We keep getting asked for a heavy hydraulic tine grab by people who clear forest residue, logs, stone and demolition waste with excavators. It goes under a rotator, either rigid on machines up to 25 t or hanging from ones up to 30 t. The rotator has eight M20 bolts on a 265 mm circle, put in from above, and needs a 150 mm opening in the middle for its two 12 mm hoses. They bring 90 l/min at 250 bar, and there's no electricity down there.

It has to lift 8,000 kg and squeeze 25 kN tip to tip. I want at least 2.1 m of opening, 0.45 m² of load area with the tips together, and a firm grip on a single 200 mm log. Closing should take no more than 2.5 s. Keep it under 1,000 kg without the rotator, 700 mm wide and 1.1 m high when open. Drivers will lean on it: count on 80 kN of down push shared by both open jaws, and they'll also push with it shut. A burst hose must not drop the load. It lives outdoors in grit and frost, and gets greased about once a shift. Work on the hydraulics has to be possible without cutting the frame open.

We'd sell about 60 a year, so aim for a works cost under €7,000. We're a plate and welding shop with a lathe and a mill. I'll pay for welding jigs, but not for dies or casting patterns.

The designer's answer:

**What the loads ask**

8,000 kg is 78.5 kN, or 39 kN on each jaw. With the tips together under the middle, and pivots 452 mm out, each jaw must hold 39.2 × 0.452 = 17.7 kN m. The 25 kN squeeze acts about 0.9 m below the pivots and asks 22.5 kN m. So the squeeze sizes the cylinder, and the lift sizes what holds it shut.

The down push puts 40 kN on each open jaw, 793 mm out from its pivot. That is 32 kN m, more than either case above, and it shouldn't pass through the cylinder. I also assume 20 kN sideways on one tip, from slewing against a stump.

**Jaws that pass each other**

Jaws that only meet at the tips can't hold a thin log. I put three tines on one jaw and two on the other, so that they cross. When the tips meet, the hollows form nearly one circle of 434 mm radius. Less the part above the belly plate, that encloses 0.5 m². At full stroke they lie about 150 mm below the belly plate, which is the smallest grip.

**One cylinder between both jaws**

A cylinder for each jaw would need two barrels, two seal sets and two holding valves, which the cost aim speaks against. One upright cylinder with this 430 mm stroke is 686 mm between pins when retracted. Add about 650 mm from pivots to tips and the height limit is gone. I lay one cylinder across the frame, from jaw to jaw, so it pushes both equally.

Something must keep the jaws in step. Gear sectors would need a 452 mm radius and would run in grit. Two parallel guide bars, 894.5 mm between eyes, do it with plain pins. With the jaws open, each runs from above one pivot to below the other, and the jaws swing about 129° and 126°.

**Bore, levers and speed**

At 250 bar a 100 mm bore pushes 196 kN. The jaw pins sit 120 mm from the pivots. With the tips together the lever is 117 mm, so the squeeze is 196 × 117 / 901 = 25.5 kN before friction. At 90 l/min the piston moves 191 mm/s and closes in 2.25 s. A 125 mm bore on the same levers would take 3.5 s.

The rod is 56 mm. Treated as a bare strut over the full 1,116 mm it buckles at about 800 kN. The barrel is 120 mm outside, and 250 bar gives 139 MPa at its bore; the 325 bar that the holding valve can lock in gives 180 MPa.

**Holding the load without the hoses**

A double overcentre valve sits on a pad welded to the barrel and is joined to both sides by steel passages. Set to 325 bar, it holds 255 kN on the piston side. The lift needs 17.7 / 0.117 = 151 kN with the tips together. As the jaws cross, the lever shrinks to 70 mm at 121° of swing, where 8,000 kg uses all 255 kN.

**Stops for the leaning driver**

Wide open, a lug on each outer tine root lands on a block in the frame, with the piston still 2 mm off its cap. The contact is centred 137.5 mm from the pivot, so each of a jaw's two stops takes 31.7 / 0.1375 / 2 = 115 kN. On 35 × 22 mm of contact that is 150 MPa.

Shut, the jaws' main cross tubes land in hollows of the inner walls, 3 mm before the piston meets the gland. A cushion sleeve slows the last 15 mm or so of opening.

**Tines and cross tubes**

Sideways, 20 kN on the middle tip bends the tine with 11.8 kN m where the web ends. At 187 × 50 mm that is about 150 MPa; a single 30 mm plate would see 420. The middle tine is therefore 50 mm thick, and the outer tines are 30 mm plates with 30 mm doublers. Grit calls for 450 HB wear steel.

The levers and tines are threaded on two cross tubes. As the jaws cross under full load, each inner lever puts about 244 kN on the main tube. If the wide jaw's tube carried that alone over 172 mm, it would see 42 kN m, or 308 MPa with its 20 mm wall. That leaves too little in S355, so the tubes are of 450 HB strength as well. Gussets, webs and the outer levers share the load.

**Pivots and pins**

Each jaw turns on two short 60 mm pins, which leaves the middle free for the cylinder. The down push loads a pin with (40 + 231) / 2 = 135 kN. Two 30 mm bronze bushes carry that at 38 MPa. The 50 mm cylinder pins work harder: half of 255 kN on a 38 mm arm gives 4.8 kN m and 400 MPa. Hence 42CrMo4, which yields at about 650 MPa, with hardened journals. Keepers stop all pins turning, so that the bushes do the wearing.

**Made from plate, tube and bar**

Sixty a year won't pay for patterns or dies. Plates are cut, tubes sawn, bosses and pins turned. The hood is S355MC, which takes a 20 mm bend radius in 15 mm plate; the wear steel is kept flat and welded with preheat. Welding pulls the plates, so pivots and pin holes are finished in line afterwards. Each boss has 3.5 mm of room on both sides, taken up with selected shims.

Bought parts are the valve, seals, guide bands, hoses, fittings, nuts, split pins, screws and grease nipples.

**Hoses inside a moving frame**

The barrel travels about 215 mm sideways and 70 mm up. Two hoses lie under the hood in level loops, one inside the other, between bulkhead unions beside the central opening and the valve. Live swivels at the unions keep them from twisting as the loops tilt.

**Putting it together, and taking the cylinder out**

1. Weld the frame and both jaws in jigs, finish the bores, paint, and press in the bushes.
2. Pin cylinder, guide bars and jaws together on the floor.
3. Lower the frame over them, slide in the shims and fit the main pins.
4. Set the four stop blocks against their lugs and weld them, so that all four bear.
5. Connect the hoses and screw on the belly plate.

For service the belly plate comes off, the guide bar pin comes out with the jaws open and the cylinder's pins with them shut. The cylinder then leaves through the frame's end.

**Check against the brief**

- Lift 8,000 kg: the holding force is enough up to 121° of swing, for a load that lies in the tines. Fully shut it falls to about 6,500 kg, though only a thin log fits there. With the usual 1.3 for jolts, 8,000 kg is held only to about 108°. That is enough: the crossed hollows, circles of 434 mm radius with centres then 316 mm apart, leave about 0.15 m² under the belly plate. Even solid concrete of 2,400 kg/m³ would have to be 8,000 / (0.15 × 2,400) = 22 m long to weigh as much. Pinched between the tips alone, 2 × 0.4 × 25 kN of friction holds only 2,000 kg. The manual and a steel plate welded to one cheek of the frame, its letters milled in and filled with white paint, limit that grip to half, 1,000 kg, and forbid it for icy loads, where friction drops to 0.1 or less. The welded jaws are to be tested at full load.
- Squeeze 25 kN: 25.5 kN before friction. Bush friction of 0.1 takes about 5 %, so expect 24 kN: narrowly missed, to be measured. The cylinder pins must move on both jaws to a lever of 125 mm with the tips together, for 196 × 125 / 901 = 27.2 kN before friction. The retracted cylinder, 256 mm longer than its stroke, must still fit between them, so that linkage has to be worked out and will cost some opening.
- Opening 2.1 m: met with the pins as drawn, 2.42 m between the tips; to be recalculated with the moved ones.
- Load area 0.45 m²: met, 0.5 m².
- 200 mm log: met, the grip goes down to about 150 mm.
- Closing in 2.5 s: met on the supplied flow, 2.25 s. The moved pins may ask for 2.5 × 191 = 477 mm of stroke at most.
- Width 700 mm: met, 622 mm over the pin heads. Height 1.1 m: met, 980 mm.
- Mass under 1,000 kg: to be weighed. The budget is 905 kg: the pieces add up to an estimated 896 kg, and the gussets that the two-tine jaw still needs, 0.67 m of 109 × 15 mm plate, bring 9 kg more.
- Down push 80 kN, open: stops and pivots carry it by calculation. The blocks see 150 MPa and yield at 345; the main pins bend with 135 / 2 × 0.028 = 1.9 kN m, 90 MPa of 650. The stops' welds must be calculated, then tested.
- Push with the jaws shut: not shown. Main tubes, wall hollows and guide bars have to be calculated for it before release, then tested. The two-tine jaw lands only once the guide bar pins have taken up their play.
- Burst hose: met within the lift's limits above, as both sides of the piston are locked.
- Rotator bolts and opening: met, eight M20 threads on a 265 mm circle, entered from above, round a 150 mm hole.
- Rigid up to 25 t, hanging up to 30 t: still open. Frame and rotator bolts need a calculation with the pushing and slewing forces of such machines.
- Grit, frost and greasing once a shift: to be tested. The pivots are unsealed and rely on grease to flush the dirt out.
- Cylinder service: met, nothing is cut.
- Works cost €7,000: not costed; material, hours and bought parts must be added up before release. One cylinder, cut plate and the absence of dies serve it.

Two weak spots remain. Each inner lever puts up to 160 kN on the wide jaw's tie tube; as a bare beam it would see 160 kN × 172 mm / 24.9 cm³ = 1,100 MPa. It relies on the webs, gussets and middle tine, so its weld toes need strain gauges first. The gussets close both sides between this jaw's tubes and make a box of them. They sit 12 mm deeper than the tubes, as flush ones would meet the inner walls when shut. The two-tine jaw's takes the same 160 kN over 130 mm, 840 MPa, with neither gussets nor a middle tine. It needs such a box too, but its doublers leave only 20 mm beside the outer levers, too narrow for a welding torch, so their roots must be redrawn. Both boxes have to be calculated before that test. And while opening, 131 l/min leaves the piston side through a 10 mm passage at 28 m/s; that back pressure must be measured.

The model that follows still has the old cylinder pins and no closed box between the two-tine jaw's tubes. We can't release the grapple until these are drawn, and the pins and both jaws' boxes calculated, as a broken tie tube could let a load fall.

design.py (build123d, millimetres) builds the pieces and their assembly, and ends with product, the parts list, where each made piece names the folder of its shop programs. Its other words: bodies: what moves as one, the first standing still; joins: how the copies of a body hold; joints: a tree, each at 0 in the pose drawn; stops: copies that meet at the end of a range; loops: pins that close a linkage; cables: drawn only; order: each copy with the way it comes from, and how far; show: about six seconds of the product at work; stands: false if it is held, hung or bolted down; mounted: what a wall, door or bench holds; part_of: the larger machine; in_place: wound, tied or threaded where it sits; yearly: how many are made in a year; spec: the ratings, loads, sizes and flows of such a product; drives: what moves each axis; tools: tool points with their payload. Part 1 of 2:

FILE: design.py
from collections import namedtuple
from math import acos, atan2, cos, degrees, dist, hypot, radians, sin, sqrt, tan, tau

from build123d import *


# ---------------------------------------------------------------- axes
PIVOT_X = 452                       # each jaw's pivot, from the middle
PIVOT_DROP = 306                    # and below the rotator face
CYLINDER_PIN = (-110, 48)           # on a jaw, from its pivot: outward, upward
BAR_PIN = (94, -78)
BAR_LENGTH = 894.5                  # between the guide bar's eyes
STROKE = 430                        # shuts the jaws on a 150 mm log

# ---------------------------------------------------------------- frame
PLATE = 15                          # cheeks, walls, collars and webs
HOOD_T = 15
HOOD_BEND_R = 20                    # in S355MC, which bends to one thickness
HOOD_TOP_X, HOOD_TOP_Y = 180, 178   # half sizes of the top, to the sharp corners
FLANK_ANGLE, FLANK_KNEE = 53, 17
CHEEK_Y = 301                       # outer face
NOSE_R = 76
HEEL = (318, -415, 55)              # lowest round of cheek and wall: x, z, radius
WAIST = (135, -591, -150)           # the hollow between the heels
THROAT_D = 150
BOLT_CIRCLE, BOLTS, BOLT_D, BOLT_CLEAR_D = 265, 8, 20, 21       # rotator flange: 8 x M20 on a 265 circle
FLANGE_W, FLANGE_T, FLANGE_R = 320, 20, 5
COLLAR_ANGLE = 45
COLLAR_L = 218                      # down its slope
COLLAR_TOP_Y = 168
COLLAR_LAND = 2                     # left by the bevels at its ends
MOUTH_S, MOUTH_TOP_Y, MOUTH_FOOT_Y, MOUTH_R = 90, 120, 182, 12
WALL_Y = 187                        # inner face
WALL_TOP = -170
WALL_HEEL_X = 300
HOLLOW_R, HOLLOW_ANGLE = 66, 55     # the main tubes land in hollows of the walls, and bear on them so far above the level
WALL_HORN = 28                      # the collar's seat
BELLY_L, BELLY_T, BELLY_Z, BELLY_R, BELLY_PLAY = 430, 20, -462, 10, 1
LEDGE_W, LEDGE_T, LEDGE_HOLES, LEDGE_SPACING = 40, 20, 3, 180
SCREW_D, SCREW_L, SCREW_HEAD_D, SCREW_CLEAR_D, SCREW_KEY = 12, 35, 26.9, 13, 8  # ISO 10642
SPACER_X, SPACER_H, SPACER_Z = 180, 160, -435
STOP_H, STOP_T, STOP_AT = 60, 40, 120                           # flat bar; its end lies so far inward of the pivot
BRACKET_W, BRACKET_T, UNION_HOLE = 46, 10, 25
LOAD_PLATE, LOAD_PLATE_Z = (200, 100, 3), -300
UNION_X, UNION_Y, UNION_DROP, UNION_SPACING = -128, -150, 41, 42    # the upper elbow's corner, and its depth under the rotator plate

# ---------------------------------------------------------------- jaws; rounds are x, z, radius from the pivot, negative if hollow
TINE_T, MIDDLE_T, LEVER_T = 30, 50, 20
WIDE_Y, NARROW_Y = 250, 208         # inner faces of the tine plates
INNER_LEVER_Y, OUTER_LEVER_Y = 68, 138
BIG_TUBE, BIG_D = (160, 68), 120
SMALL_TUBE, SMALL_D = (347, 12), 70
TUBE_WALL = 10                      # of the tie tubes, and at the main tubes' mouths
BIG_WALL, BIG_TAPER = 20, 60        # the main tubes are thick between their tapered mouths
TUBE_BEVEL, HOLE_BEVEL = 3, 6       # weld grooves round the tubes and bosses
WELD_PLAY = 0.3                     # of a boss or pipe in its seat
BIG_PLAY, SMALL_PLAY = 1.5, 1       # of the cross tubes in their holes: EN 10297 tube comes up to 1 % over
ROOT = (0, 0, 78)
CROWN = (*BIG_TUBE, 85)
BACK = (263, -465, 573)
TIP = (793, -622, 23)
KNEE = (769, -556, 20)
BITE = (314, -539, -434)
LOBE = (*BAR_PIN, 76)
DOUBLER_INSET = 7                   # land for its fillet weld
DOUBLER_ROOT = [(317, -67, 30), (464, 20, 200), (304, 81, 30)]
ACCESS_D = 80                       # lets a link pin or a nut through
LEVER_RIM = 12                      # round the tubes
BASE_END_R, LEVER_END_R, LEVER_HUB_R = 57, 52, 65
GUSSET_CLIP, NOTCH_PLAY = (20, 12), 2
GUSSET_SINK = 12                    # under the lines that touch both cross tubes, clear of the inner walls when shut
WIDE_WEB_ANGLE, WIDE_WEB_REACH = 42, 191        # downward, and from the small tube's axis
NARROW_WEB_ANGLE, NARROW_WEB_REACH = 25, 232
SCALLOP_REACH, SCALLOP_R, SCALLOP_LAND = 128, 170, 10           # room for the middle tine
BAY_REACH, BAY_W, BAY_R = 90, 80, 20            # the scallop's middle, where that tine lies with the jaws shut
LUG_T, LUG_R, LUG_REACH, LUG_NOSE, LUG_TILT = 30, 71, 155, 35, 30       # the open stop on each tine root
KEEPER_L, KEEPER_W, KEEPER_T, KEEPER_GAP = 40, 15, 10, 0.5

# ---------------------------------------------------------------- pins and bearings
MAIN_D, LINK_D = 60, 50
RUNNING_PLAY, SEAT_PLAY = 0.1, 0.04
BUSH_PRESS, BUSH_SHRINK = 0.08, 0.07            # a bush is bored over by what it closes when pressed in
END_FLOAT, MAIN_FLOAT = 1, 0.5      # each side of an eye, and of a pivot boss
SHIM_T, SHIM_BORE = 3, 60.5
PIN_FLOAT = 1                       # a pin is so much longer than its fork or its levers are wide
LEAD_IN, HOLE_LEAD_IN = 1, 0.5
HEAD_T = 10
MAIN_HEAD, LINK_HEAD = (80, 65), (70, 56)       # diameter, across flats
# A pin's end takes a thin castle nut (DIN 937), for the pins carry their load in shear, and a split pin (ISO 1234).
# The split pin's hole and the pin's end (tail) are measured from the nut's face; over 1.5 hole diameters lie between them.
PinEnd = namedtuple("PinEnd", "d across height hex_h crown slot hole wire split_l hole_at tail")
MAIN_END = PinEnd(d=30, across=46, height=18, hex_h=11, crown=42, slot=7, hole=6.3, wire=5.9, split_l=50, hole_at=14.3, tail=25)
LINK_END = PinEnd(d=24, across=36, height=15, hex_h=9, crown=34, slot=5.5, hole=5, wire=4.6, split_l=40, hole_at=11.7, tail=21)     # ends 4 short of the inner wall
NUT_PITCH = 1.5
RELIEF_STEP, RELIEF_L, RELIEF_AT = 2.4, 4, 3    # thread relief: under the thread's diameter, length, and how far it reaches into a pin's nut
KEY_AF, KEY_L, KEY_PLAY = 36, 8, 0.3            # two flats at a main pin's inner end, and their play in the washer
WASHER_D, WASHER_BORE, MAIN_WASHER_T, LINK_WASHER_T = 66, 24.5, 10, 3
EYE_D = 90                          # pivot bosses and all eyes
BUSH_WALL = 5
MAIN_BUSH = (MAIN_D, 30, 88, 2)     # bore, length in its seat, flange diameter and thickness
BAR_BUSH = (LINK_D, 20, 76, 1.5)
EYE_BUSH = (LINK_D, 50, 76, 2)
GREASE_W, GREASE_DEPTH, GREASE_AT = 2, 1, -4    # groove in a bush; where its ring begins, from the flange's seat
NIPPLE_D, NIPPLE_PITCH, NIPPLE_THREAD = 8, 1, 5.5               # DIN 71412 A, M8 x 1
RECESS_D, EYE_RECESS, BOSS_RECESS = 18, 9, 3
BOSS_NIPPLE_AT = 33
BAR_H, BAR_T, BAR_HORN = 88, 45, 33             # the straight edge ends so far from each eye's axis
BAR_NECK = (24, 46, 6)                          # and dips into the eye: from its axis, up, radius

# ---------------------------------------------------------------- cylinder; lengths from the base pin
BORE, BARREL_D, ROD_D = 100, 120, 56
EYE_FLAT = 41
SEAM, SEAM_BEVEL, SEAM_ROOT_D = 93, 6, 103      # a V through the whole wall, backed by the cap's spigot
CAP_SPIGOT, CAP_SEAT_D, CAP_SEAT_L = 4, 101, 8  # the seat is the hone's run-out too
CAP_FLOOR, CHAMBER_D, CHAMBER_L = 55, 80, 17    # the room round the piston nut, which the port enters
CUSHION_D, CUSHION_L, CUSHION_NOSE_D = 66, 20, 46
CUSHION_PLAY, CUSHION_FLOAT = 0.12, (0.6, 0.2)                  # in the cap; on the piston's nose, across and along
CUSHION_ENTRY, CUSHION_TAPER = 0.4, 12                          # play at the sleeve's leading end, and the length over which it closes
BYPASS_SLOTS, BYPASS_W, BYPASS_DEPTH = 4, 6, 2                  # across the sleeve's face toward the piston
STAND_OFF, GLAND_STAND_OFF = 2, 3   # from the piston to the cap, and to the gland, when the jaws lie on their open and shut stops
PISTON_L, PISTON_D, PISTON_BORE = 40, 99.4, 40
BAND_W, BAND_T, BAND_AT = 10, 1.5, (3, 27)
PISTON_SEAL_D, PISTON_SEAL_W = 84.5, 6.3        # ISO 7425-1
SPIGOT_RING, SPIGOT_GROOVE = (PISTON_BORE, 3), (44.8, 4, 31)    # O-ring bore, cord; groove diameter, width, place
PISTON_NUT_D, PISTON_NUT_AF, PISTON_NUT_H = 36, 55, 18
PISTON_THREAD_END, PISTON_SPANNER_CIRCLE = 25, 76               # it screws onto the rod, and the nut locks it
ROD_BEVEL, ROD_TIP_D = 14, 12       # weld groove, down to a tip that the root run fuses
GLAND_L, GLAND_FLANGE, GLAND_BORE = 55, 8, 56.5
GLAND_NOSE = (94, 9)
GLAND_THREAD_D, GLAND_PITCH, GLAND_THREAD_AT, GLAND_RELIEF = 104, 2, 27, 4
GLAND_RING, GLAND_GROOVE, BACKUP_W = (94, 3), (95.2, 6.8, 14), 1.5
ROD_BAND_W, ROD_BAND_AT = 15, 16                # between the seals, so that it stands well away from the piston at full stroke
ROD_SEAL_D, ROD_SEAL_W, ROD_SEAL_AT = 66, 8, (5, 35)
WIPER_D, WIPER_W, WIPER_H, WIPER_MOUTH, WIPER_AT = 64, 5, 8, 61.5, 48           # ISO 6195 type A: the lip stands out through the mouth
SPANNER_HOLES, SPANNER_CIRCLE, SPANNER_D, SPANNER_DEPTH = 4, 86, 8, 9
BARREL_THREAD_L, BARREL_RELIEF = 18, (104.5, 3)
PORT_D, PORT_H, PORT_CHAMFER, CAP_PORT_AT = 36, 39, 3, 64       # the upright boss on the cap
PORT_SEAT, PIPE_AXIS = 57, 76       # its spot face, and the feed pipe, above the cylinder's axis
OILWAY_D, CROSSWAY_D = 12, 10
PIPE_D, PIPE_WALL, PIPE_SOCKET = 16, 2, 8       # feed pipe to the piston side

# ---------------------------------------------------------------- holding valve and hoses; lengths from the valve's rod side port
VALVE_BACK, DUCT_TOP = 20, 70       # the valve stands so far behind the barrel's port, to pass under the collar; a duct in the pad joins the two
PAD_W, PAD_TOP, PAD_ENDS = 50, 90, (-80, VALVE_BACK + 18)
VALVE_W, VALVE_H, VALVE_ENDS = 60, 40, (-80, 25)
PORT_SPACING, VALVE_SCREW_Y = 45, 16
VALVE_SCREW_D, VALVE_SCREW_L, VALVE_SCREW_HEAD, VALVE_SCREW_KEY = 8, 45, 13, 6  # ISO 4762
VALVE_TAP_DRILL, VALVE_TAP_DEPTH, VALVE_DRILL_DEPTH = 6.8, 17, 22
VALVE_RING, VALVE_RING_SEAT = (14, 2.5), (19, 1.9)              # O-ring bore, cord; its recess
CARTRIDGE_AF, CARTRIDGE_HEX, CARTRIDGE_D, CARTRIDGE_L = 27, 12, 18, 35
G_HALF, G_PITCH, G_DEPTH = 20.955, 1.814, 16    # ISO 228 G 1/2
CONE_D, CONE_PITCH, CONE_L = 24, 1.5, 14        # ISO 8434-1 24 degree cone, 16 S
ADAPTER_AF, ADAPTER_HEX, ADAPTER_STUD = 27, 13, 14
UNION_AF, UNION_HEX, UNION_STUD, UNION_NUT_H = 32, 11, 40, 8
UNION_BODY, UNION_CORNER, UNION_LEG = 27, 25, 33
HOSE_NUT_AF, FERRULE_D, FERRULE_L, HOSE_END_L, HOSE_D = 30, 26, 34, 90, 21
SWIVEL_D, SWIVEL_L, SWIVEL_AT = 32, 40, 12      # the live swivel in each straight hose end
ELBOW_DROPS, ELBOW_R, ELBOW_REACH, ELBOW_TILT = (40, 78), 22, 75, 6
HOSE_LENGTHS = (455, 570)           # between the ferrules: closing, opening

# ---------------------------------------------------------------- what follows from these
CHEEK_IN = CHEEK_Y - PLATE
WALL_OUT = WALL_Y + PLATE
LEDGE_Y = WALL_Y - LEDGE_W / 2
BEND_OUT = HOOD_BEND_R + HOOD_T
TOP_FLAT_Y = HOOD_TOP_Y - BEND_OUT * tan(radians(FLANK_ANGLE / 2))
FLANK_L = (CHEEK_IN - TOP_FLAT_Y - HOOD_BEND_R * sin(radians(FLANK_ANGLE))) / cos(radians(FLANK_ANGLE))
CHEEK_TOP = HOOD_BEND_R * cos(radians(FLANK_ANGLE)) - BEND_OUT - FLANK_L * sin(radians(FLANK_ANGLE))
COLLAR_BEVEL = PLATE - COLLAR_LAND
FLANGE_L = 2 * HOOD_TOP_X           # from collar to collar
BOSS_Y = WALL_OUT + SHIM_T + MAIN_FLOAT + MAIN_BUSH[3]
BOSS_L = CHEEK_IN - WALL_OUT - 2 * (BOSS_Y - WALL_OUT)
STOP_L = PIVOT_X - STOP_AT - SPACER_X - PLATE / 2
EYE_L = 2 * (INNER_LEVER_Y - END_FLOAT - EYE_BUSH[3])
BAR_Y = (INNER_LEVER_Y + LEVER_T + OUTER_LEVER_Y) / 2
LONG_PIN_Y, ROD_PIN_Y = OUTER_LEVER_Y + LEVER_T, INNER_LEVER_Y + LEVER_T
CAP_FACE = SEAM + CAP_SPIGOT
PISTON_AT = CAP_FACE + STAND_OFF
PISTON_SEAL_AT = (PISTON_L - PISTON_SEAL_W) / 2
GLAND_AT = PISTON_AT + PISTON_L + STROKE + GLAND_STAND_OFF
BARREL_L = GLAND_AT + GLAND_L - GLAND_FLANGE - SEAM
ROD_PORT_AT = GLAND_AT + GLAND_NOSE[1] - OILWAY_D / 2
PIPE_AT = CAP_PORT_AT + PORT_D / 2 - PIPE_SOCKET
PAD_AT = ROD_PORT_AT - VALVE_BACK
PIPE_L = PAD_AT + PAD_ENDS[0] + PIPE_SOCKET - PIPE_AT
VALVE_PORTS = (-PORT_SPACING, 0)    # piston side, rod side
VALVE_SCREWS = [(side * VALVE_SCREW_Y, z - PORT_SPACING / 2) for z in VALVE_PORTS for side in (-1, 1)]
VALVE_GRIP = VALVE_H - VALVE_SCREW_D - 1


def turned(point, angle):
    """A point of a jaw once the jaw has closed by angle."""
    c, s = cos(radians(angle)), sin(radians(angle))
    return point[0] * c + point[1] * s, point[1] * c - point[0] * s


def narrow_angle(wide_angle):
    """How far the guide bars have closed the two-tine jaw when the three-tine jaw has closed by wide_angle."""
    x, z = turned(CYLINDER_PIN, wide_angle)
    x += 2 * PIVOT_X
    span, arm = hypot(x, z), hypot(*BAR_PIN)
    spread = degrees(acos((span ** 2 + arm ** 2 - BAR_LENGTH ** 2) / (2 * span * arm)))
    return 180 + degrees(atan2(z, x) + atan2(BAR_PIN[1], BAR_PIN[0])) - spread


LEAD = narrow_angle(0)              # wide open, the two-tine jaw is so far ahead
PIVOT_Z = TIP[2] - turned(TIP, LEAD)[1]         # and its tips touch the floor
TOP = PIVOT_Z + PIVOT_DROP


def pin_places(wide_angle):
    """Base pin, rod pin and bar pin, as x and z."""
    base, rod, bar = turned(CYLINDER_PIN, wide_angle), *(turned(p, narrow_angle(wide_angle)) for p in (CYLINDER_PIN, BAR_PIN))
    return (PIVOT_X + base[0], PIVOT_Z + base[1]), (-PIVOT_X - rod[0], PIVOT_Z + rod[1]), (-PIVOT_X - bar[0], PIVOT_Z + bar[1])


def closed_angle():
    """The three-tine jaw's swing at the end of the stroke."""
    low, high = 90, 130
    while high - low > 1e-4:
        middle = (low + high) / 2
        low, high = (middle, high) if dist(*pin_places(middle)[:2]) < PIN_SPAN + STROKE else (low, middle)
    return low


BASE_AT, ROD_AT, BAR_AT = pin_places(0)
PIN_SPAN = dist(BASE_AT, ROD_AT)
SWING = closed_angle()
NARROW_SWING = narrow_angle(SWING) - LEAD
_tube, _off = turned(BIG_TUBE, SWING), turned((HOLLOW_R - BIG_D / 2, 0), HOLLOW_ANGLE)
WALL_HOLLOW = (PIVOT_X + _tube[0] + _off[0], _tube[1] + _off[1] - PIVOT_DROP, -HOLLOW_R)
ROD_L = PIN_SPAN - EYE_FLAT - PISTON_AT - PISTON_L              # from the piston's shoulder to the eye
ROD_TAIL = PISTON_L + CUSHION_L + PISTON_NUT_H + 2
ROD_STEP = PISTON_THREAD_END + 1 - PISTON_L                     # where the spigot ends

# A collar's underside starts below the end of the top; x runs down its slope.
_down = Vector(cos(radians(COLLAR_ANGLE)), 0, -sin(radians(COLLAR_ANGLE)))
_out = Vector(sin(radians(COLLAR_ANGLE)), 0, cos(radians(COLLAR_ANGLE)))
COLLAR_PLANE = Plane(Vector(HOOD_TOP_X, 0, 0) - _out * PLATE + _down * COLLAR_LAND, x_dir=_down, z_dir=_out)
COLLAR_END = COLLAR_L + COLLAR_BEVEL - COLLAR_LAND
COLLAR_TOE = COLLAR_PLANE.from_local_coords((COLLAR_END, 0, 0))
# A flank's outer face; y runs down it. Its ends meet the collars' lower edges corner to corner.
_normal = Vector(0, sin(radians(FLANK_ANGLE)), cos(radians(FLANK_ANGLE)))
FLANK_PLANE = Plane(Vector(0, TOP_FLAT_Y, -BEND_OUT) + _normal * BEND_OUT, x_dir=(1, 0, 0), z_dir=_normal)
_a, _b = (FLANK_PLANE.to_local_coords(COLLAR_PLANE.from_local_coords(p)) for p in ((0, COLLAR_TOP_Y, 0), (COLLAR_L - COLLAR_LAND, CHEEK_Y, 0)))
FLANK_KNEE_X, FLANK_FOOT_X = (_a.X + (y - _a.Y) * (_b.X - _a.X) / (_b.Y - _a.Y) for y in (FLANK_KNEE, FLANK_L))


# ---------------------------------------------------------------- sketches
def belt(rounds):
    """The outline that runs clockwise over rounds (x, y, radius), straight between them. A negative radius is hollow, 0 is a corner."""
    ways = [atan2(b[1] - a[1], b[0] - a[0]) + acos((a[2] - b[2]) / dist(a[:2], b[:2])) for a, b in zip(rounds, rounds[1:] + rounds[:1])]
    on = lambda c, way: (c[0] + c[2] * cos(way), c[1] + c[2] * sin(way))
    with BuildSketch() as sketch:
        with BuildLine():
            for k, c in enumerate(rounds):
                come, go = ways[k - 1], ways[k]
                if c[2]:
                    sweep = -((come - go) % tau) if c[2] > 0 else (go - come) % tau
                    ThreePointArc(on(c, come), on(c, come + sweep / 2), on(c, go))
                Line(on(c, go), on(rounds[(k + 1) % len(rounds)], go))
        make_face()
    face = sketch.sketch.face()
    return face if face.normal_at().Z > 0 else -face


def both_ends(rounds):
    """A symmetric outline from its right half, top to bottom."""
    return rounds + [(-x, y, r) for x, y, r in reversed(rounds)]


def half_section(points):
    """A turned piece's section from (diameter, z) points."""
    with BuildSketch(Plane.XZ) as sketch:
        Polygon(*[(d / 2, z) for d, z in points], align=None)
    return sketch.sketch


def groove(surface_d, floor_d, start, width):
    return [(surface_d, start), (floor_d, start), (floor_d, start + width), (surface_d, start + width)]


def flank_corners():
    return [(HOOD_TOP_X, 0), (FLANK_KNEE_X, FLANK_KNEE), (FLANK_FOOT_X, FLANK_L)]


BOLT_PLACES, SPANNER_PLACES, PISTON_SPANNER_PLACES = ([tuple(p.position)[:2] for p in PolarLocations(d / 2, count)]
                                                      for d, count in ((BOLT_CIRCLE, BOLTS), (SPANNER_CIRCLE, SPANNER_HOLES), (PISTON_SPANNER_CIRCLE, SPANNER_HOLES)))
SCREW_PLACES = [tuple(p.position)[:2] for p in GridLocations(LEDGE_SPACING, 2 * LEDGE_Y, LEDGE_HOLES, 2)]
LEDGE_PLACES = [x for x, y in SCREW_PLACES if y > 0]
PIVOTS = [(-PIVOT_X, -PIVOT_DROP), (PIVOT_X, -PIVOT_DROP)]
UP = (Align.CENTER, Align.CENTER, Align.MIN)
DOWN = (Align.CENTER, Align.CENTER, Align.MAX)


# ---------------------------------------------------------------- frame
def make_hood():
    """Top and flanks, bent from one plate. The origin is the middle of the rotator face."""
    with BuildPart() as hood:
        with BuildSketch():
            Rectangle(2 * HOOD_TOP_X, TOP_FLAT_Y, align=(Align.CENTER, Align.MIN))
        extrude(amount=-HOOD_T)
        with BuildSketch(Plane.XZ.offset(-TOP_FLAT_Y)):
            Rectangle(2 * HOOD_TOP_X, HOOD_T, align=(Align.CENTER, Align.MAX))
        revolve(axis=Axis((0, TOP_FLAT_Y, -BEND_OUT), (-1, 0, 0)), revolution_arc=FLANK_ANGLE)
        with BuildSketch(FLANK_PLANE):
            Polygon(*flank_corners(), *[(-x, y) for x, y in reversed(flank_corners())], align=None)
        extrude(amount=-HOOD_T)
        mirror(about=Plane.XZ)
        with BuildSketch():
            Circle(THROAT_D / 2)
            with PolarLocations(BOLT_CIRCLE / 2, BOLTS):
                Circle(BOLT_CLEAR_D / 2)
        extrude(amount=-HOOD_T, mode=Mode.SUBTRACT)
    return hood.part


def make_cheek():
    """The outer side of both pivot forks. Its top edge and the flank's foot form a V, which is welded through; the collars lie on its corners."""
    corner = COLLAR_TOE.X - (CHEEK_TOP - COLLAR_TOE.Z) / tan(radians(COLLAR_ANGLE))
    with BuildPart() as cheek:
        with BuildSketch():
            add(belt(both_ends([(corner, CHEEK_TOP, 0), (COLLAR_TOE.X, COLLAR_TOE.Z, 0), (PIVOT_X, -PIVOT_DROP, NOSE_R), HEEL, WAIST])))
        extrude(amount=PLATE)
        with Locations(*[(*at, PLATE) for at in PIVOTS]):
            CounterSinkHole(MAIN_D / 2, MAIN_D / 2 + HOLE_LEAD_IN, PLATE, 90)
    return cheek.part


def make_rotator_plate():
    """Doubles the top from below, and carries the rotator's threads. Its ends form a V with each collar, so that the load passes straight into them."""
    with BuildPart() as plate:
        with BuildSketch():
            RectangleRounded(FLANGE_L, FLANGE_W, FLANGE_R)
            Circle(THROAT_D / 2, mode=Mode.SUBTRACT)
            with PolarLocations(BOLT_CIRCLE / 2, BOLTS):
                Circle(BOLT_D / 2, mode=Mode.SUBTRACT)
        extrude(amount=FLANGE_T)
    return plate.part


def collar_outline():
    foot = COLLAR_L - COLLAR_LAND
    half = [(0, COLLAR_TOP_Y, 0), (foot, CHEEK_Y, 0), (COLLAR_END, CHEEK_Y, 0), (COLLAR_END, MOUTH_FOOT_Y, 0), (foot, MOUTH_FOOT_Y, 0),
            (MOUTH_S + MOUTH_R, MOUTH_TOP_Y - MOUTH_R / 2, -MOUTH_R)]
    return belt(half + [(x, -y, r) for x, y, r in reversed(half)])


def make_collar():
    """Closes an end of the hood round the mouth. Both ends are bevelled to stand upright."""
    with BuildPart() as collar:
        extrude(collar_outline(), amount=PLATE)
        with BuildSketch(Plane.XZ):
            Polygon((0, 0), (COLLAR_BEVEL, 0), (0, COLLAR_BEVEL), align=None)
            Polygon((COLLAR_END, PLATE), (COLLAR_END - COLLAR_BEVEL, PLATE), (COLLAR_END, COLLAR_LAND), align=None)
        extrude(amount=CHEEK_Y + 1, both=True, mode=Mode.SUBTRACT)
    return collar.part


def make_inner_wall():
    """The inner side of both pivot forks; the collars lie on its horns. Its hollows stop the shut jaws, so that a push on their backs passes by the piston's thread."""
    horn = COLLAR_PLANE.from_local_coords((COLLAR_END - WALL_HORN, 0, 0))
    with BuildPart() as wall:
        with BuildSketch():
            add(belt(both_ends([(horn.X - WALL_HORN / 2, WALL_TOP, 0), (horn.X, horn.Z, 0), (COLLAR_TOE.X, COLLAR_TOE.Z, 0),
                                (PIVOT_X, -PIVOT_DROP, NOSE_R), WALL_HOLLOW, (WALL_HEEL_X, *HEEL[1:])])))
        extrude(amount=PLATE)
        with Locations(*[(*at, PLATE) for at in PIVOTS]):
            CounterSinkHole(LINK_D / 2, LINK_D / 2 + HOLE_LEAD_IN, PLATE, 90)
    return wall.part


def clipped(length, width):
    """A plate that fits between two others, its corners clipped to pass their welds; x from 0 to length."""
    a, b = GUSSET_CLIP
    half = [(0, width / 2 - b, 0), (a, width / 2, 0), (length - a, width / 2, 0), (length, width / 2 - b, 0)]
    return belt(half + [(x, -y, r) for x, y, r in reversed(half)])


def make_belly_plate():
    """Shields the cylinder from below, and comes off for cleaning. Whatever strikes it presses it against its ledges"""
    with BuildPart() as belly:
        with BuildSketch():
            RectangleRounded(BELLY_L, 2 * (WALL_Y - BELLY_PLAY), BELLY_R)
        extrude(amount=BELLY_T)
        with Locations((0, 0, BELLY_T)):
            with GridLocations(LEDGE_SPACING, 2 * LEDGE_Y, LEDGE_HOLES, 2):
                CounterSinkHole(SCREW_CLEAR_D / 2, SCREW_HEAD_D / 2, counter_sink_angle=90)
    return belly.part


def make_ledge():
    """Runs along the foot of an inner wall, tapped for the belly plate"""
    with BuildPart() as ledge:
        with BuildSketch():
            Rectangle(BELLY_L, LEDGE_W)
            with GridLocations(LEDGE_SPACING, 0, LEDGE_HOLES, 1):
                Circle(SCREW_D / 2, mode=Mode.SUBTRACT)
        extrude(amount=LEDGE_T)
    return ledge.part


def make_spacer():
    """Ties an inner wall to its cheek"""
    with BuildPart() as spacer:
        extrude(clipped(SPACER_H, CHEEK_IN - WALL_OUT), amount=PLATE)
    return spacer.part


def make_stop_block():
    """Lies along a wall or cheek and butts on a spacer. It is set against its stop lug and welded once the jaws are pinned, so that all four stops bear"""
    with BuildPart() as block:
        Box(STOP_L, STOP_T, STOP_H, align=(Align.MAX, Align.CENTER, Align.MAX))
    return block.part


def make_load_plate():
    """Lies on a cheek. Its letters, milled in and filled with white paint, aren't drawn:
    8,000 kg lying in the tines; 1,000 kg pinched between the tips; never pinch icy loads between the tips"""
    with BuildPart() as plate:
        Box(*LOAD_PLATE, align=UP)
    return plate.part


UNION_PLACES = [(0, 0), (0, -UNION_SPACING)]


def make_union_bracket():
    """Hangs under the rotator plate beside the throat, and holds both bulkhead unions"""
    with BuildPart() as bracket:
        with BuildSketch():
            add(belt([(side * BRACKET_W / 2, UNION_DROP, 0) for side in (-1, 1)] + [(*UNION_PLACES[1], BRACKET_W / 2)]))
            with Locations(*UNION_PLACES):
                Circle(UNION_HOLE / 2, mode=Mode.SUBTRACT)
        extrude(amount=BRACKET_T)
    return bracket.part


# ---------------------------------------------------------------- jaws
# In the welding jig the tubes lie on the bottoms of their holes.
TUBE_HOLES = [(x, z + (play - WELD_PLAY) / 2, d + play) for (x, z), d, play in ((BIG_TUBE, BIG_D, BIG_PLAY), (SMALL_TUBE, SMALL_D, SMALL_PLAY))]


def tube_holes(which=TUBE_HOLES):
    with BuildSketch() as holes:
        for x, y, d in which:
            with Locations((x, y)):
                Circle(d / 2)
    return holes.sketch


def make_tine():
    """The outer plate of either jaw, from the pivot to the tip."""
    with BuildPart() as tine:
        extrude(belt([ROOT, CROWN, BACK, TIP, KNEE, BITE, LOBE]), amount=TINE_T)
        with BuildSketch():
            add(tube_holes())
            Circle((EYE_D + WELD_PLAY) / 2)
        extrude(amount=TINE_T, mode=Mode.SUBTRACT)
        chamfer([e for e in tine.edges().filter_by(GeomType.CIRCLE) if e.is_closed], HOLE_BEVEL)
        with Locations(BAR_PIN):
            Hole(ACCESS_D / 2)
    return tine.part


def make_middle_tine():
    with BuildPart() as tine:
        extrude(belt([CROWN, BACK, TIP, KNEE, BITE]), amount=MIDDLE_T)
        extrude(tube_holes(), amount=MIDDLE_T, mode=Mode.SUBTRACT)
    return tine.part


def doubler_outline():
    return belt([(x, y, r - DOUBLER_INSET) for x, y, r in (BACK, TIP, KNEE, BITE)] + DOUBLER_ROOT)


def make_outer_doubler():
    """Lies on the outside of the three-tine jaw, over the end of the small tube."""
    with BuildPart() as doubler:
        extrude(doubler_outline(), amount=TINE_T)
    return doubler.part


def make_inner_doubler():
    """Lies on the inside of the two-tine jaw; the small tube passes through it."""
    with BuildPart() as doubler:
        with BuildSketch():
            add(doubler_outline())
            add(tube_holes(TUBE_HOLES[1:]), mode=Mode.SUBTRACT)
        extrude(amount=TINE_T)
    return doubler.part


TUBE_RIMS = [(*BIG_TUBE, BIG_D / 2 + LEVER_RIM), (*SMALL_TUBE, SMALL_D / 2 + LEVER_RIM)]


def lever(rounds, pins, over_pivot):
    """A plate on both cross tubes, bored for link pins; one that covers the pivot has a hole there for the main pin's nut."""
    with BuildPart() as plate:
        with BuildSketch():
            add(belt(TUBE_RIMS + rounds))
            add(tube_holes(), mode=Mode.SUBTRACT)
            with Locations(*pins):
                Circle(LINK_D / 2, mode=Mode.SUBTRACT)
            if over_pivot:
                Circle(ACCESS_D / 2, mode=Mode.SUBTRACT)
        extrude(amount=LEVER_T)
        chamfer([e for e in plate.edges().filter_by(GeomType.CIRCLE) if e.is_closed and e.radius < LINK_D / 2 + 1], HOLE_LEAD_IN)
    return plate.part


def make_base_lever():
    return lever([(0, 0, LEVER_HUB_R), (*CYLINDER_PIN, BASE_END_R)], [CYLINDER_PIN], True)


def make_rod_lever():
    return lever([(*BAR_PIN, LEVER_END_R), (0, 0, LEVER_HUB_R), (*CYLINDER_PIN, LEVER_END_R)], [CYLINDER_PIN, BAR_PIN], True)


def make_bar_lever():
    return lever([(*BAR_PIN, LEVER_END_R)], [BAR_PIN], False)


def cross_tube_profile(d, length):
    half = length / 2
    return [(d - 2 * TUBE_WALL, -half), (d - 2 * TUBE_BEVEL, -half), (d, TUBE_BEVEL - half), (d, half - TUBE_BEVEL), (d - 2 * TUBE_BEVEL, half), (d - 2 * TUBE_WALL, half)]


def main_tube_profile(length):
    """It carries the cylinder's push from the levers out to the tines."""
    bore, inner = BIG_D - 2 * BIG_WALL, length / 2 - BIG_TAPER
    return cross_tube_profile(BIG_D, length) + [(bore, inner), (bore, -inner)]


WIDE_L, NARROW_L = 2 * (WIDE_Y + TINE_T), 2 * (NARROW_Y + TINE_T)


def revolved(profile):
    with BuildPart() as piece:
        revolve(half_section(profile), Axis.Z)
    return piece.part


def make_wide_main_tube():
    return revolved(main_tube_profile(WIDE_L))


def make_wide_tie_tube():
    return revolved(cross_tube_profile(SMALL_D, WIDE_L))


def make_narrow_main_tube():
    return revolved(main_tube_profile(NARROW_L))


def make_narrow_tie_tube():
    return revolved(cross_tube_profile(SMALL_D, NARROW_L))


# The gussets close both sides between the three-tine jaw's tubes, and make a box of them.
TUBE_SPAN, TUBE_STEP = dist(BIG_TUBE, SMALL_TUBE), (BIG_D - SMALL_D) / 2
GUSSET_ANGLES = [degrees(atan2(BIG_TUBE[1] - SMALL_TUBE[1], SMALL_TUBE[0] - BIG_TUBE[0]) + side * atan2(TUBE_STEP, sqrt(TUBE_SPAN ** 2 - TUBE_STEP ** 2)))
                 for side in (1, -1)]           # upper, lower
GUSSET_DEPTH = GUSSET_SINK + PLATE
GUSSET_START = sqrt(GUSSET_DEPTH * (BIG_D - GUSSET_DEPTH))
GUSSET_L = int(10 * (sqrt(TUBE_SPAN ** 2 - TUBE_STEP ** 2) - GUSSET_START - sqrt(GUSSET_DEPTH * (SMALL_D - GUSSET_DEPTH)))) / 10
OUTER_BAY, LEVER_BAY, INNER_BAY = (OUTER_LEVER_Y + LEVER_T, WIDE_Y), (INNER_LEVER_Y + LEVER_T, OUTER_LEVER_Y), (MIDDLE_T / 2, INNER_LEVER_Y)


def make_outer_gusset():
    with BuildPart() as gusset:
        extrude(clipped(GUSSET_L, OUTER_BAY[1] - OUTER_BAY[0]), amount=PLATE)
    return gusset.part


def make_inner_gusset():
    with BuildPart() as gusset:
        extrude(clipped(GUSSET_L, INNER_BAY[1] - INNER_BAY[0]), amount=PLATE)
    return gusset.part


def make_lever_gusset():
    with BuildPart() as gusset:
        extrude(clipped(GUSSET_L, LEVER_BAY[1] - LEVER_BAY[0]), amount=PLATE)
    return gusset.part


def lever_notches(sides):
    """Where a web passes the levers' rims; x from the small tube's axis."""
    with BuildSketch() as notches:
        with Locations(*[(SMALL_D / 2, side * (y + LEVER_T / 2)) for side in sides for y in (INNER_LEVER_Y, OUTER_LEVER_Y)]):
            Rectangle(2 * (LEVER_RIM + NOTCH_PLAY), LEVER_T + NOTCH_PLAY)
    return notches.sketch


def make_wide_web():
    """Bridges two tines of the three-tine jaw, from the small tube outward."""
    (a, b), x, (y0, y1) = GUSSET_CLIP, SMALL_D / 2, (MIDDLE_T / 2, WIDE_Y)
    with BuildPart() as web:
        with BuildSketch():
            Polygon((x, y0 + b), (x + a, y0), (WIDE_WEB_REACH, y0), (WIDE_WEB_REACH, y1), (x + a, y1), (x, y1 - b), align=None)
            add(lever_notches([1]), mode=Mode.SUBTRACT)
        extrude(amount=PLATE)
    return web.part


def make_narrow_web():
    """Bridges the two-tine jaw, hollowed where the middle tine passes. A bay keeps the two apart at the end of the stroke, whatever the pins' play."""
    (a, b), x, y = GUSSET_CLIP, SMALL_D / 2, NARROW_Y - TINE_T
    half = [(x, y - b, 0), (x + a, y, 0), (NARROW_WEB_REACH, y, 0), (NARROW_WEB_REACH, y - SCALLOP_LAND, 0)]
    with BuildPart() as web:
        with BuildSketch():
            add(belt(half + [(SCALLOP_REACH + SCALLOP_R, 0, -SCALLOP_R)] + [(u, -v, r) for u, v, r in reversed(half)]))
            add(lever_notches([-1, 1]), mode=Mode.SUBTRACT)
            with Locations((BAY_REACH, 0)):
                RectangleRounded(NARROW_WEB_REACH, BAY_W, BAY_R, align=(Align.MIN, Align.CENTER), mode=Mode.SUBTRACT)
        extrude(amount=PLATE)
    return web.part


def make_stop_lug():
    """Lies on a tine's root inside the fork, half round the pivot boss. Its nose lands on a stop block, so that a push on the open jaws passes by cylinder and link pins"""
    x, y = turned((LUG_R, 0), LUG_TILT)
    with BuildPart() as lug:
        with BuildSketch():
            with BuildLine():
                Polyline((0, -LUG_R), (-LUG_REACH, -LUG_R), (-LUG_REACH, LUG_NOSE - LUG_R), (-x, -y), (x, y))
                RadiusArc((x, y), (0, -LUG_R), LUG_R)
            make_face()
            Circle((EYE_D + WELD_PLAY) / 2, mode=Mode.SUBTRACT)
        extrude(amount=LUG_T, dir=(0, 0, 1))
    return lug.part


def make_keeper():
    """Lies against a flat of a link pin's head or of a main washer, so that the pin can't turn in its plates"""
    with BuildPart() as keeper:
        Box(KEEPER_W, KEEPER_L, KEEPER_T, align=UP)
    return keeper.part


# ---------------------------------------------------------------- bearings and pins
def sleeve_profile(bore, length):
    c, half = LEAD_IN, length / 2
    return [(bore, c - half), (bore + 2 * c, -half), (EYE_D - 2 * c, -half), (EYE_D, c - half), (EYE_D, half - c), (EYE_D - 2 * c, half), (bore + 2 * c, half), (bore, half - c)]


def sleeve(pin_d, length, nipple_z, recess, flat=None):
    """A boss or eye for two flanged bushes, with a sunk grease nipple toward +x and, if asked, a weld flat toward +y."""
    with BuildPart() as piece:
        revolve(half_section(sleeve_profile(pin_d + 2 * BUSH_WALL, length)), Axis.Z)
        with Locations(Plane((EYE_D / 2, 0, nipple_z), z_dir=(1, 0, 0))):
            CounterBoreHole(NIPPLE_D / 2, RECESS_D / 2, recess, EYE_D / 2)
        if flat:
            split(bisect_by=Plane.XZ.offset(-flat))
    return piece.part


def make_pivot_boss():
    return sleeve(MAIN_D, BOSS_L, BOSS_NIPPLE_AT - BOSS_L / 2, BOSS_RECESS)


def make_cylinder_eye():
    return sleeve(LINK_D, EYE_L, 0, EYE_RECESS, EYE_FLAT)


def bush_profile(bore, length, flange_d, flange_t):
    """The flange's seat is z = 0, and the bush points to -z."""
    d, free, c = bore + 2 * BUSH_WALL + BUSH_PRESS, bore + BUSH_SHRINK, LEAD_IN
    return [(free, c / 2 - length), (free + c, -length), (d - c, -length), (d, 2 * c - length), (d, 0), (flange_d, 0),
            (flange_d, flange_t - c), (flange_d - 2 * c, flange_t), (free + 2 * c, flange_t), (free, flange_t - c)]


def grease_lead(length):
    """One turn of the groove reaches from outside the bush's inner end to the ring."""
    return length + GREASE_AT + 2 * GREASE_W


def grease_ring(bore):
    """Place, width and floor of the ring, which is a little wider and deeper than the spiral that ends in it."""
    return GREASE_AT - GREASE_W / 4, 1.5 * GREASE_W, bore + 3 * GREASE_DEPTH


def bush(bore, length, flange_d, flange_t):
    """Grease runs from the room between two bushes along a spiral groove, through the loaded side, into a ring near the flange; from there it flushes the dirt out."""
    floor_d, lead, (ring_at, ring_w, ring_d) = bore + 2 * GREASE_DEPTH, grease_lead(length), grease_ring(bore)
    with BuildPart() as piece:
        revolve(half_section(bush_profile(bore, length, flange_d, flange_t)), Axis.Z)
        with BuildLine() as spiral:
            Helix(lead, lead, bore / 2, center=(0, 0, GREASE_AT - lead))
        sweep(half_section(groove(bore - 1, floor_d, GREASE_AT - lead, GREASE_W)), spiral.line, is_frenet=True, mode=Mode.SUBTRACT)
        revolve(half_section(groove(bore - 1, ring_d, ring_at, ring_w)), Axis.Z, mode=Mode.SUBTRACT)
    return piece.part


def make_main_bush():
    return bush(*MAIN_BUSH)


def make_bar_bush():
    return bush(*BAR_BUSH)


def make_eye_bush():
    return bush(*EYE_BUSH)


KEY_AT = CHEEK_Y - WALL_Y + PIN_FLOAT                           # from a main pin's head to its inner flats
MAIN_STEPS = [(MAIN_D - RUNNING_PLAY, CHEEK_Y - WALL_OUT), (LINK_D - RUNNING_PLAY, KEY_AT + KEY_L)]     # diameter, depth of its end
MAIN_GRIP = KEY_AT + MAIN_WASHER_T                              # from the head's seat to the nut's face
LONG_GRIP, SHORT_GRIP = (2 * y + PIN_FLOAT + LINK_WASHER_T for y in (LONG_PIN_Y, ROD_PIN_Y))


def link_steps(grip):
    """The nut clamps its washer on the pin's shoulder, and leaves the levers alone."""
    return [(LINK_D - RUNNING_PLAY, grip - LINK_WASHER_T)]


def pin_profile(head_d, steps, grip, nut):
    """From the threaded end up to the head, whose seat is z = 0."""
    c, shoulder, end = LEAD_IN, -steps[-1][1], -grip - nut.tail
    points = [(0, end), (nut.d - 2 * c, end), (nut.d, end + c), *groove(nut.d, nut.d - RELIEF_STEP, -grip - RELIEF_AT, RELIEF_L), (nut.d, shoulder)]
    for (d, depth), top in reversed(list(zip(steps, [0] + [depth for _, depth in steps]))):
        points += [(d - 2 * c, -depth), (d, c - depth), (d, -top)]
    return points + [(head_d, 0), (head_d, HEAD_T - c), (head_d - 2 * c, HEAD_T), (0, HEAD_T)]


def pin(head, steps, grip, nut, keyed=False):
    """A headed pin with two flats, a thread for the castle nut and a hole for the split pin; a keyed one has two more flats next to the thread."""
    with BuildPart() as piece:
        revolve(half_section(pin_profile(head[0], steps, grip, nut)), Axis.Z)
        with GridLocations(head[1] + head[0], 0, 2, 1):
            Box(head[0], head[0], HEAD_T, align=UP, mode=Mode.SUBTRACT)
        if keyed:
            with Locations((0, 0, -KEY_AT)):
                with GridLocations(KEY_AF + LINK_D, 0, 2, 1):
                    Box(LINK_D, LINK_D, KEY_L, align=DOWN, mode=Mode.SUBTRACT)
        with Locations(Plane((0, 0, -grip - nut.hole_at), z_dir=(1, 0, 0))):
            Cylinder(nut.hole / 2, 2 * nut.d, mode=Mode.SUBTRACT)
    return piece.part


def make_main_pin():
    """Its inner flats key it to the main washer, which a keeper on the inner wall holds. The nut only retains it, and is backed off to the next slot."""
    return pin(MAIN_HEAD, MAIN_STEPS, MAIN_GRIP, MAIN_END, keyed=True)


def make_long_pin():
    return pin(LINK_HEAD, link_steps(LONG_GRIP), LONG_GRIP, LINK_END)


def make_rod_pin():
    return pin(LINK_HEAD, link_steps(SHORT_GRIP), SHORT_GRIP, LINK_END)


def washer(d, bore, thickness):
    with BuildPart() as ring:
        with BuildSketch():
            Circle(d / 2)
            Circle(bore / 2, mode=Mode.SUBTRACT)
        extrude(amount=thickness)
    return ring.part


def flatted(d, across_flats):
    with BuildSketch() as sketch:
        Circle(d / 2)
        Rectangle(across_flats, 2 * d, mode=Mode.INTERSECT)
    return sketch.sketch


def make_main_washer():
    """Sits on a main pin's inner flats and lies against a keeper: it takes the bushes' drag, up to 500 N m, into the inner wall."""
    with BuildPart() as ring:
        with BuildSketch():
            add(flatted(*MAIN_HEAD))
            add(flatted(LINK_D + KEY_PLAY, KEY_AF + KEY_PLAY), mode=Mode.SUBTRACT)
        extrude(amount=MAIN_WASHER_T)
    return ring.part


def make_link_washer():
    """Wide enough to bear on the plate round a pin."""
    return washer(WASHER_D, WASHER_BORE, LINK_WASHER_T)


def make_shim():
    """The thrust face of a main bush. It is slid in once the frame is on, and picked from 1 to 5 mm to leave the end float."""
    return washer(MAIN_BUSH[2], SHIM_BORE, SHIM_T)


BAR_ENDS = (-BAR_LENGTH / 2, BAR_LENGTH / 2)


def make_guide_bar():
    """Cut in one piece with both eyes, each with a sunk grease nipple on top."""
    end, (x, y, r), seat = BAR_ENDS[1], BAR_NECK, LINK_D / 2 + BUSH_WALL
    upper = [(end - BAR_HORN, BAR_H / 2, 0), (end - x, y, -r)]
    with BuildPart() as bar:
        with BuildSketch():
            add(belt(both_ends(upper + [(end, 0, EYE_D / 2)] + [(u, -v, w) for u, v, w in reversed(upper)])))
        extrude(amount=BAR_T / 2, both=True)
        with Locations(*[Plane((at, 0, side * BAR_T / 2), z_dir=(0, 0, side)) for at in BAR_ENDS for side in (-1, 1)]):
            CounterSinkHole(seat, seat + LEAD_IN, BAR_T, 90)
        with Locations(*[Plane((at, EYE_D / 2, 0), z_dir=(0, 1, 0)) for at in BAR_ENDS]):
            CounterBoreHole(NIPPLE_D / 2, RECESS_D / 2, EYE_RECESS, EYE_D / 2)
    return bar.part


# ---------------------------------------------------------------- cylinder: z runs from the base pin toward the rod pin, x is up
def radial(x, z, y=0):
    """On top of the cylinder, x above its axis, facing up."""
    return Plane((x, y, z), z_dir=(1, 0, 0))


def barrel_profile():
    start, end, (relief_d, relief_w) = SEAM, SEAM + BARREL_L, BARREL_RELIEF
    thread = end - BARREL_THREAD_L
    return [(CAP_SEAT_D, start), (SEAM_ROOT_D, start), (BARREL_D, start + SEAM_BEVEL), (BARREL_D, end - LEAD_IN), (BARREL_D - 2 * LEAD_IN, end),
            (GLAND_THREAD_D + LEAD_IN, end), (GLAND_THREAD_D, end - LEAD_IN / 2), *groove(GLAND_THREAD_D, relief_d, thread, -relief_w)[:3],
            (BORE + 1.5, thread - relief_w), (BORE, thread - relief_w - 3), (BORE, start + CAP_SEAT_L + LEAD_IN), (CAP_SEAT_D, start + CAP_SEAT_L)]


def make_barrel():
    with BuildPart() as barrel:
        revolve(half_section(barrel_profile()), Axis.Z)
        with Locations(radial(BARREL_D / 2, ROD_PORT_AT)):
            Hole(OILWAY_D / 2, BARREL_D / 4)
    return barrel.part


def cap_profile():
    spigot, c = CAP_SEAT_D - RUNNING_PLAY, LEAD_IN
    return [(0, EYE_FLAT), (BARREL_D - 2 * c, EYE_FLAT), (BARREL_D, EYE_FLAT + c), (BARREL_D, SEAM - SEAM_BEVEL), (SEAM_ROOT_D, SEAM), (spigot, SEAM),
            (spigot, CAP_FACE - c), (spigot - 2 * c, CAP_FACE), (CUSHION_D + 2 * c, CAP_FACE), (CUSHION_D, CAP_FACE - c),
            *groove(CUSHION_D, CHAMBER_D, CAP_FLOOR + CHAMBER_L, -CHAMBER_L)[:3], (0, CAP_FLOOR)]


def make_cap():
    """Closes the barrel. The port boss stands on its spot face clear of the seam, and feeds the chamber behind the cushion bore."""
    with BuildPart() as cap:
        revolve(half_section(cap_profile()), Axis.Z)
        with Locations(radial(BARREL_D / 2, CAP_PORT_AT)):
            CounterBoreHole(OILWAY_D / 2, (PORT_D + WELD_PLAY) / 2, BARREL_D / 2 - PORT_SEAT, BARREL_D / 4)
    return cap.part


CAP_BOSS_PROFILE = [(0, 0), (PORT_D, 0), (PORT_D, PORT_H - PORT_CHAMFER), (PORT_D - 2 * PORT_CHAMFER, PORT_H), (0, PORT_H)]
CAP_BOSS_AXIS = PIPE_AXIS - PORT_SEAT
OILWAY_OVER = OILWAY_D / 2 + 1      # an oilway runs so far past the axis of the one that it meets


def make_cap_boss():
    """Upright and shut on top: an oilway up its foot, and a pipe socket toward -x."""
    with BuildPart() as boss:
        revolve(half_section(CAP_BOSS_PROFILE), Axis.Z)
        Cylinder(OILWAY_D / 2, CAP_BOSS_AXIS + OILWAY_OVER, align=UP, mode=Mode.SUBTRACT)
        with Locations(Plane((-PORT_D / 2, 0, CAP_BOSS_AXIS), z_dir=(-1, 0, 0))):
            CounterBoreHole(CROSSWAY_D / 2, (PIPE_D + WELD_PLAY) / 2, PIPE_SOCKET, PORT_D / 2)
    return boss.part


def make_valve_pad():
    """Saddled on the barrel, with a duct from the barrel's rod side port to the valve's, which is z = 0; the feed pipe enters its end. The holding valve is screwed on top"""
    with BuildPart() as pad:
        with BuildSketch(Plane.XY.offset(PAD_ENDS[0])):
            Rectangle(PAD_TOP, PAD_W, align=(Align.MIN, Align.CENTER))
            Circle(BARREL_D / 2, mode=Mode.SUBTRACT)
        extrude(amount=PAD_ENDS[1] - PAD_ENDS[0])
        with Locations(radial(PAD_TOP, VALVE_PORTS[0])):
            Hole(OILWAY_D / 2, PAD_TOP - PIPE_AXIS + OILWAY_OVER)
        with Locations(radial(PAD_TOP, VALVE_PORTS[1])):
            Hole(OILWAY_D / 2, PAD_TOP / 2)
        with BuildSketch(Plane.YZ.offset(DUCT_TOP)):
            SlotCenterPoint((0, VALVE_BACK / 2), (0, VALVE_BACK), OILWAY_D)
        extrude(amount=-DUCT_TOP, mode=Mode.SUBTRACT)
        with Locations(Plane((PIPE_AXIS, 0, PAD_ENDS[0]), z_dir=(0, 0, -1))):
            CounterBoreHole(CROSSWAY_D / 2, (PIPE_D + WELD_PLAY) / 2, PIPE_SOCKET, VALVE_PORTS[0] - PAD_ENDS[0])
        with Locations(*[radial(PAD_TOP, z, y) for y, z in VALVE_SCREWS]):
            CounterBoreHole(VALVE_TAP_DRILL / 2, VALVE_SCREW_D / 2, VALVE_TAP_DEPTH, VALVE_DRILL_DEPTH)
    return pad.part


def make_feed_pipe():
    with BuildPart() as pipe:
        with BuildSketch():
            Circle(PIPE_D / 2)
            Circle(PIPE_D / 2 - PIPE_WALL, mode=Mode.SUBTRACT)
        extrude(amount=PIPE_L)
    return pipe.part


def rod_profile():
    """The piston's shoulder is z = 0."""
    c, d, spigot, step = LEAD_IN, ROD_D - SEAT_PLAY, PISTON_BORE - SEAT_PLAY, ROD_STEP
    return [(0, -ROD_TAIL), (PISTON_NUT_D - 2 * c, -ROD_TAIL), (PISTON_NUT_D, c - ROD_TAIL),
            *groove(PISTON_NUT_D, PISTON_NUT_D - RELIEF_STEP, step - RELIEF_L, RELIEF_L)[:3],
            (spigot - 2 * c, step), (spigot, step + 2 * c), (spigot, 0), (d - 3 * c, 0), (d, 5 * c),
            (d, ROD_L - ROD_BEVEL), (ROD_TIP_D, ROD_L), (0, ROD_L)]


def make_rod():
    return revolved(rod_profile())


PISTON_GROOVES = sorted([(at, BAND_W, BORE - 2 * BAND_T) for at in BAND_AT] + [(PISTON_SEAL_AT, PISTON_SEAL_W, PISTON_SEAL_D)])    # place, width, floor

def make_piston():
    """Its nose, below z = 0, carries the cushion sleeve."""
    c, (groove_d, groove_w, groove_at) = LEAD_IN, SPIGOT_GROOVE
    with BuildPart() as piston:
        revolve(half_section([
            (PISTON_NUT_D, -CUSHION_L), (CUSHION_NOSE_D - c, -CUSHION_L), (CUSHION_NOSE_D, c / 2 - CUSHION_L), (CUSHION_NOSE_D, 0),
            (PISTON_D - 2 * c, 0), (PISTON_D, c), *[p for at, w, d in PISTON_GROOVES for p in groove(PISTON_D, d, at, w)],
            (PISTON_D, PISTON_L - c), (PISTON_D - 2 * c, PISTON_L), (PISTON_BORE + 2 * c, PISTON_L), (PISTON_BORE, PISTON_L - c),
            *groove(PISTON_BORE, groove_d, groove_at + groove_w, -groove_w), (PISTON_BORE, PISTON_THREAD_END), (PISTON_NUT_D, PISTON_THREAD_END)]), Axis.Z)
        with BuildSketch():
            with PolarLocations(PISTON_SPANNER_CIRCLE / 2, SPANNER_HOLES):
                Circle(SPANNER_D / 2)
        extrude(amount=SPANNER_DEPTH, mode=Mode.SUBTRACT)
    return piston.part


def cushion_profile():
    d, bore, length, c = CUSHION_D - CUSHION_PLAY, CUSHION_NOSE_D + CUSHION_FLOAT[0], CUSHION_L - CUSHION_FLOAT[1], LEAD_IN
    entry = CUSHION_D - CUSHION_ENTRY
    return [(bore, 0), (entry - c, 0), (entry, c / 2), (d, CUSHION_TAPER), (d, length), (bore + c, length), (bore, length - c / 2)]


def make_cushion_sleeve():
    """Floats on the piston's nose, where the nut retains it. Over the last 15 mm of opening it enters the cap, and the oil before the piston must squeeze past it:
    its taper slows the jaws by degrees before they meet their stops, in cold oil too. When they start to close, it lifts off the nut, and the oil passes through its bore and slots"""
    with BuildPart() as piece:
        revolve(half_section(cushion_profile()), Axis.Z)
        with BuildSketch(Plane.XY.offset(CUSHION_L - CUSHION_FLOAT[1])):
            with PolarLocations(CUSHION_D / 2, BYPASS_SLOTS):
                Rectangle(CUSHION_D / 2, BYPASS_W)
        extrude(amount=-BYPASS_DEPTH, mode=Mode.SUBTRACT)
    return piece.part


GLAND_PILOT = BORE - RUNNING_PLAY
GLAND_SEAT = GLAND_L - GLAND_FLANGE
GLAND_RELIEF_D = GLAND_THREAD_D - 1.5 * GLAND_PITCH
GLAND_GROOVES = sorted([(ROD_BAND_AT, ROD_BAND_W, ROD_D + 2 * BAND_T), *[(at, ROD_SEAL_W, ROD_SEAL_D) for at in ROD_SEAL_AT], (WIPER_AT, WIPER_W, WIPER_D)])


def make_gland():
    """Screws into the barrel; guides and seals the rod."""
    c, (nose_d, nose_l), (groove_d, groove_w, groove_at) = LEAD_IN, GLAND_NOSE, GLAND_GROOVE
    with BuildPart() as gland:
        revolve(half_section([
            (GLAND_BORE, 0), (nose_d - 2 * c, 0), (nose_d, c), (nose_d, nose_l), (GLAND_PILOT - 2 * c, nose_l), (GLAND_PILOT, nose_l + 2 * c),
            *groove(GLAND_PILOT, groove_d, groove_at, groove_w), (GLAND_PILOT, GLAND_THREAD_AT), (GLAND_THREAD_D, GLAND_THREAD_AT + 2 * c),
            *groove(GLAND_THREAD_D, GLAND_RELIEF_D, GLAND_SEAT - GLAND_RELIEF, GLAND_RELIEF)[:3],
            (BARREL_D, GLAND_SEAT), (BARREL_D, GLAND_L - c), (BARREL_D - 2 * c, GLAND_L), (WIPER_MOUTH, GLAND_L), (WIPER_MOUTH, WIPER_AT + WIPER_W),
            *[p for at, w, d in reversed(GLAND_GROOVES) for p in groove(GLAND_BORE, d, at + w, -w)][1:]]), Axis.Z)
        with BuildSketch(Plane.XY.offset(GLAND_L)):
            with PolarLocations(SPANNER_CIRCLE / 2, SPANNER_HOLES):
                Circle(SPANNER_D / 2)
        extrude(amount=-SPANNER_DEPTH, mode=Mode.SUBTRACT)
    return gland.part


# ---------------------------------------------------------------- bought parts
def make_ring(bore, d, width):
    """A wear band or back-up ring, on z = 0."""
    return revolved([(bore, 0), (d, 0), (d, width), (bore, width)])


def make_o_ring(bore, cord):
    with BuildPart() as ring:
        Torus((bore + cord) / 2, cord / 2)
    return ring.part


def make_lip_seal(bore, d, width, lip=0.4):
    """A seal for the room between bore and d, drawn free: its lips stand out on both sides."""
    return revolved([(bore + 1, 0.2), (d - 1, 0.2), (d + 2 * lip, width * 0.35), (d - 1, width - 0.2), (bore + 1, width - 0.2), (bore - 2 * lip, width * 0.35)])


def make_wiper(lip=0.3):
    """Drawn free: its body fills the groove, and its lip scrapes the rod outside the gland."""
    heel = ROD_D + 1.5
    return revolved([(heel, 0.2), (WIPER_D - 1, 0.2), (WIPER_D + 2 * lip, WIPER_W * 0.35), (WIPER_D - 1, WIPER_W - 0.2), (WIPER_MOUTH - 0.5, WIPER_W - 0.2),
                     (heel, WIPER_H), (ROD_D - 2 * lip, WIPER_H), (heel, WIPER_W - 1)])


def make_nut(bore, across, height):
    with BuildPart() as nut:
        with BuildSketch():
            RegularPolygon(across / 2, 6, major_radius=False, rotation=30)
            Circle(bore / 2, mode=Mode.SUBTRACT)
        extrude(amount=height)
    return nut.part


def make_castle_nut(size):
    """DIN 937; its face is z = 0."""
    with BuildPart() as nut:
        add(make_nut(size.d, size.across, size.hex_h))
        with BuildSketch(Plane.XY.offset(size.hex_h)):
            Circle(size.crown / 2)
            Circle(size.d / 2, mode=Mode.SUBTRACT)
            with PolarLocations(0, 3):
                Rectangle(2 * size.crown, size.slot, mode=Mode.SUBTRACT)
        extrude(amount=size.height - size.hex_h)
    return nut.part
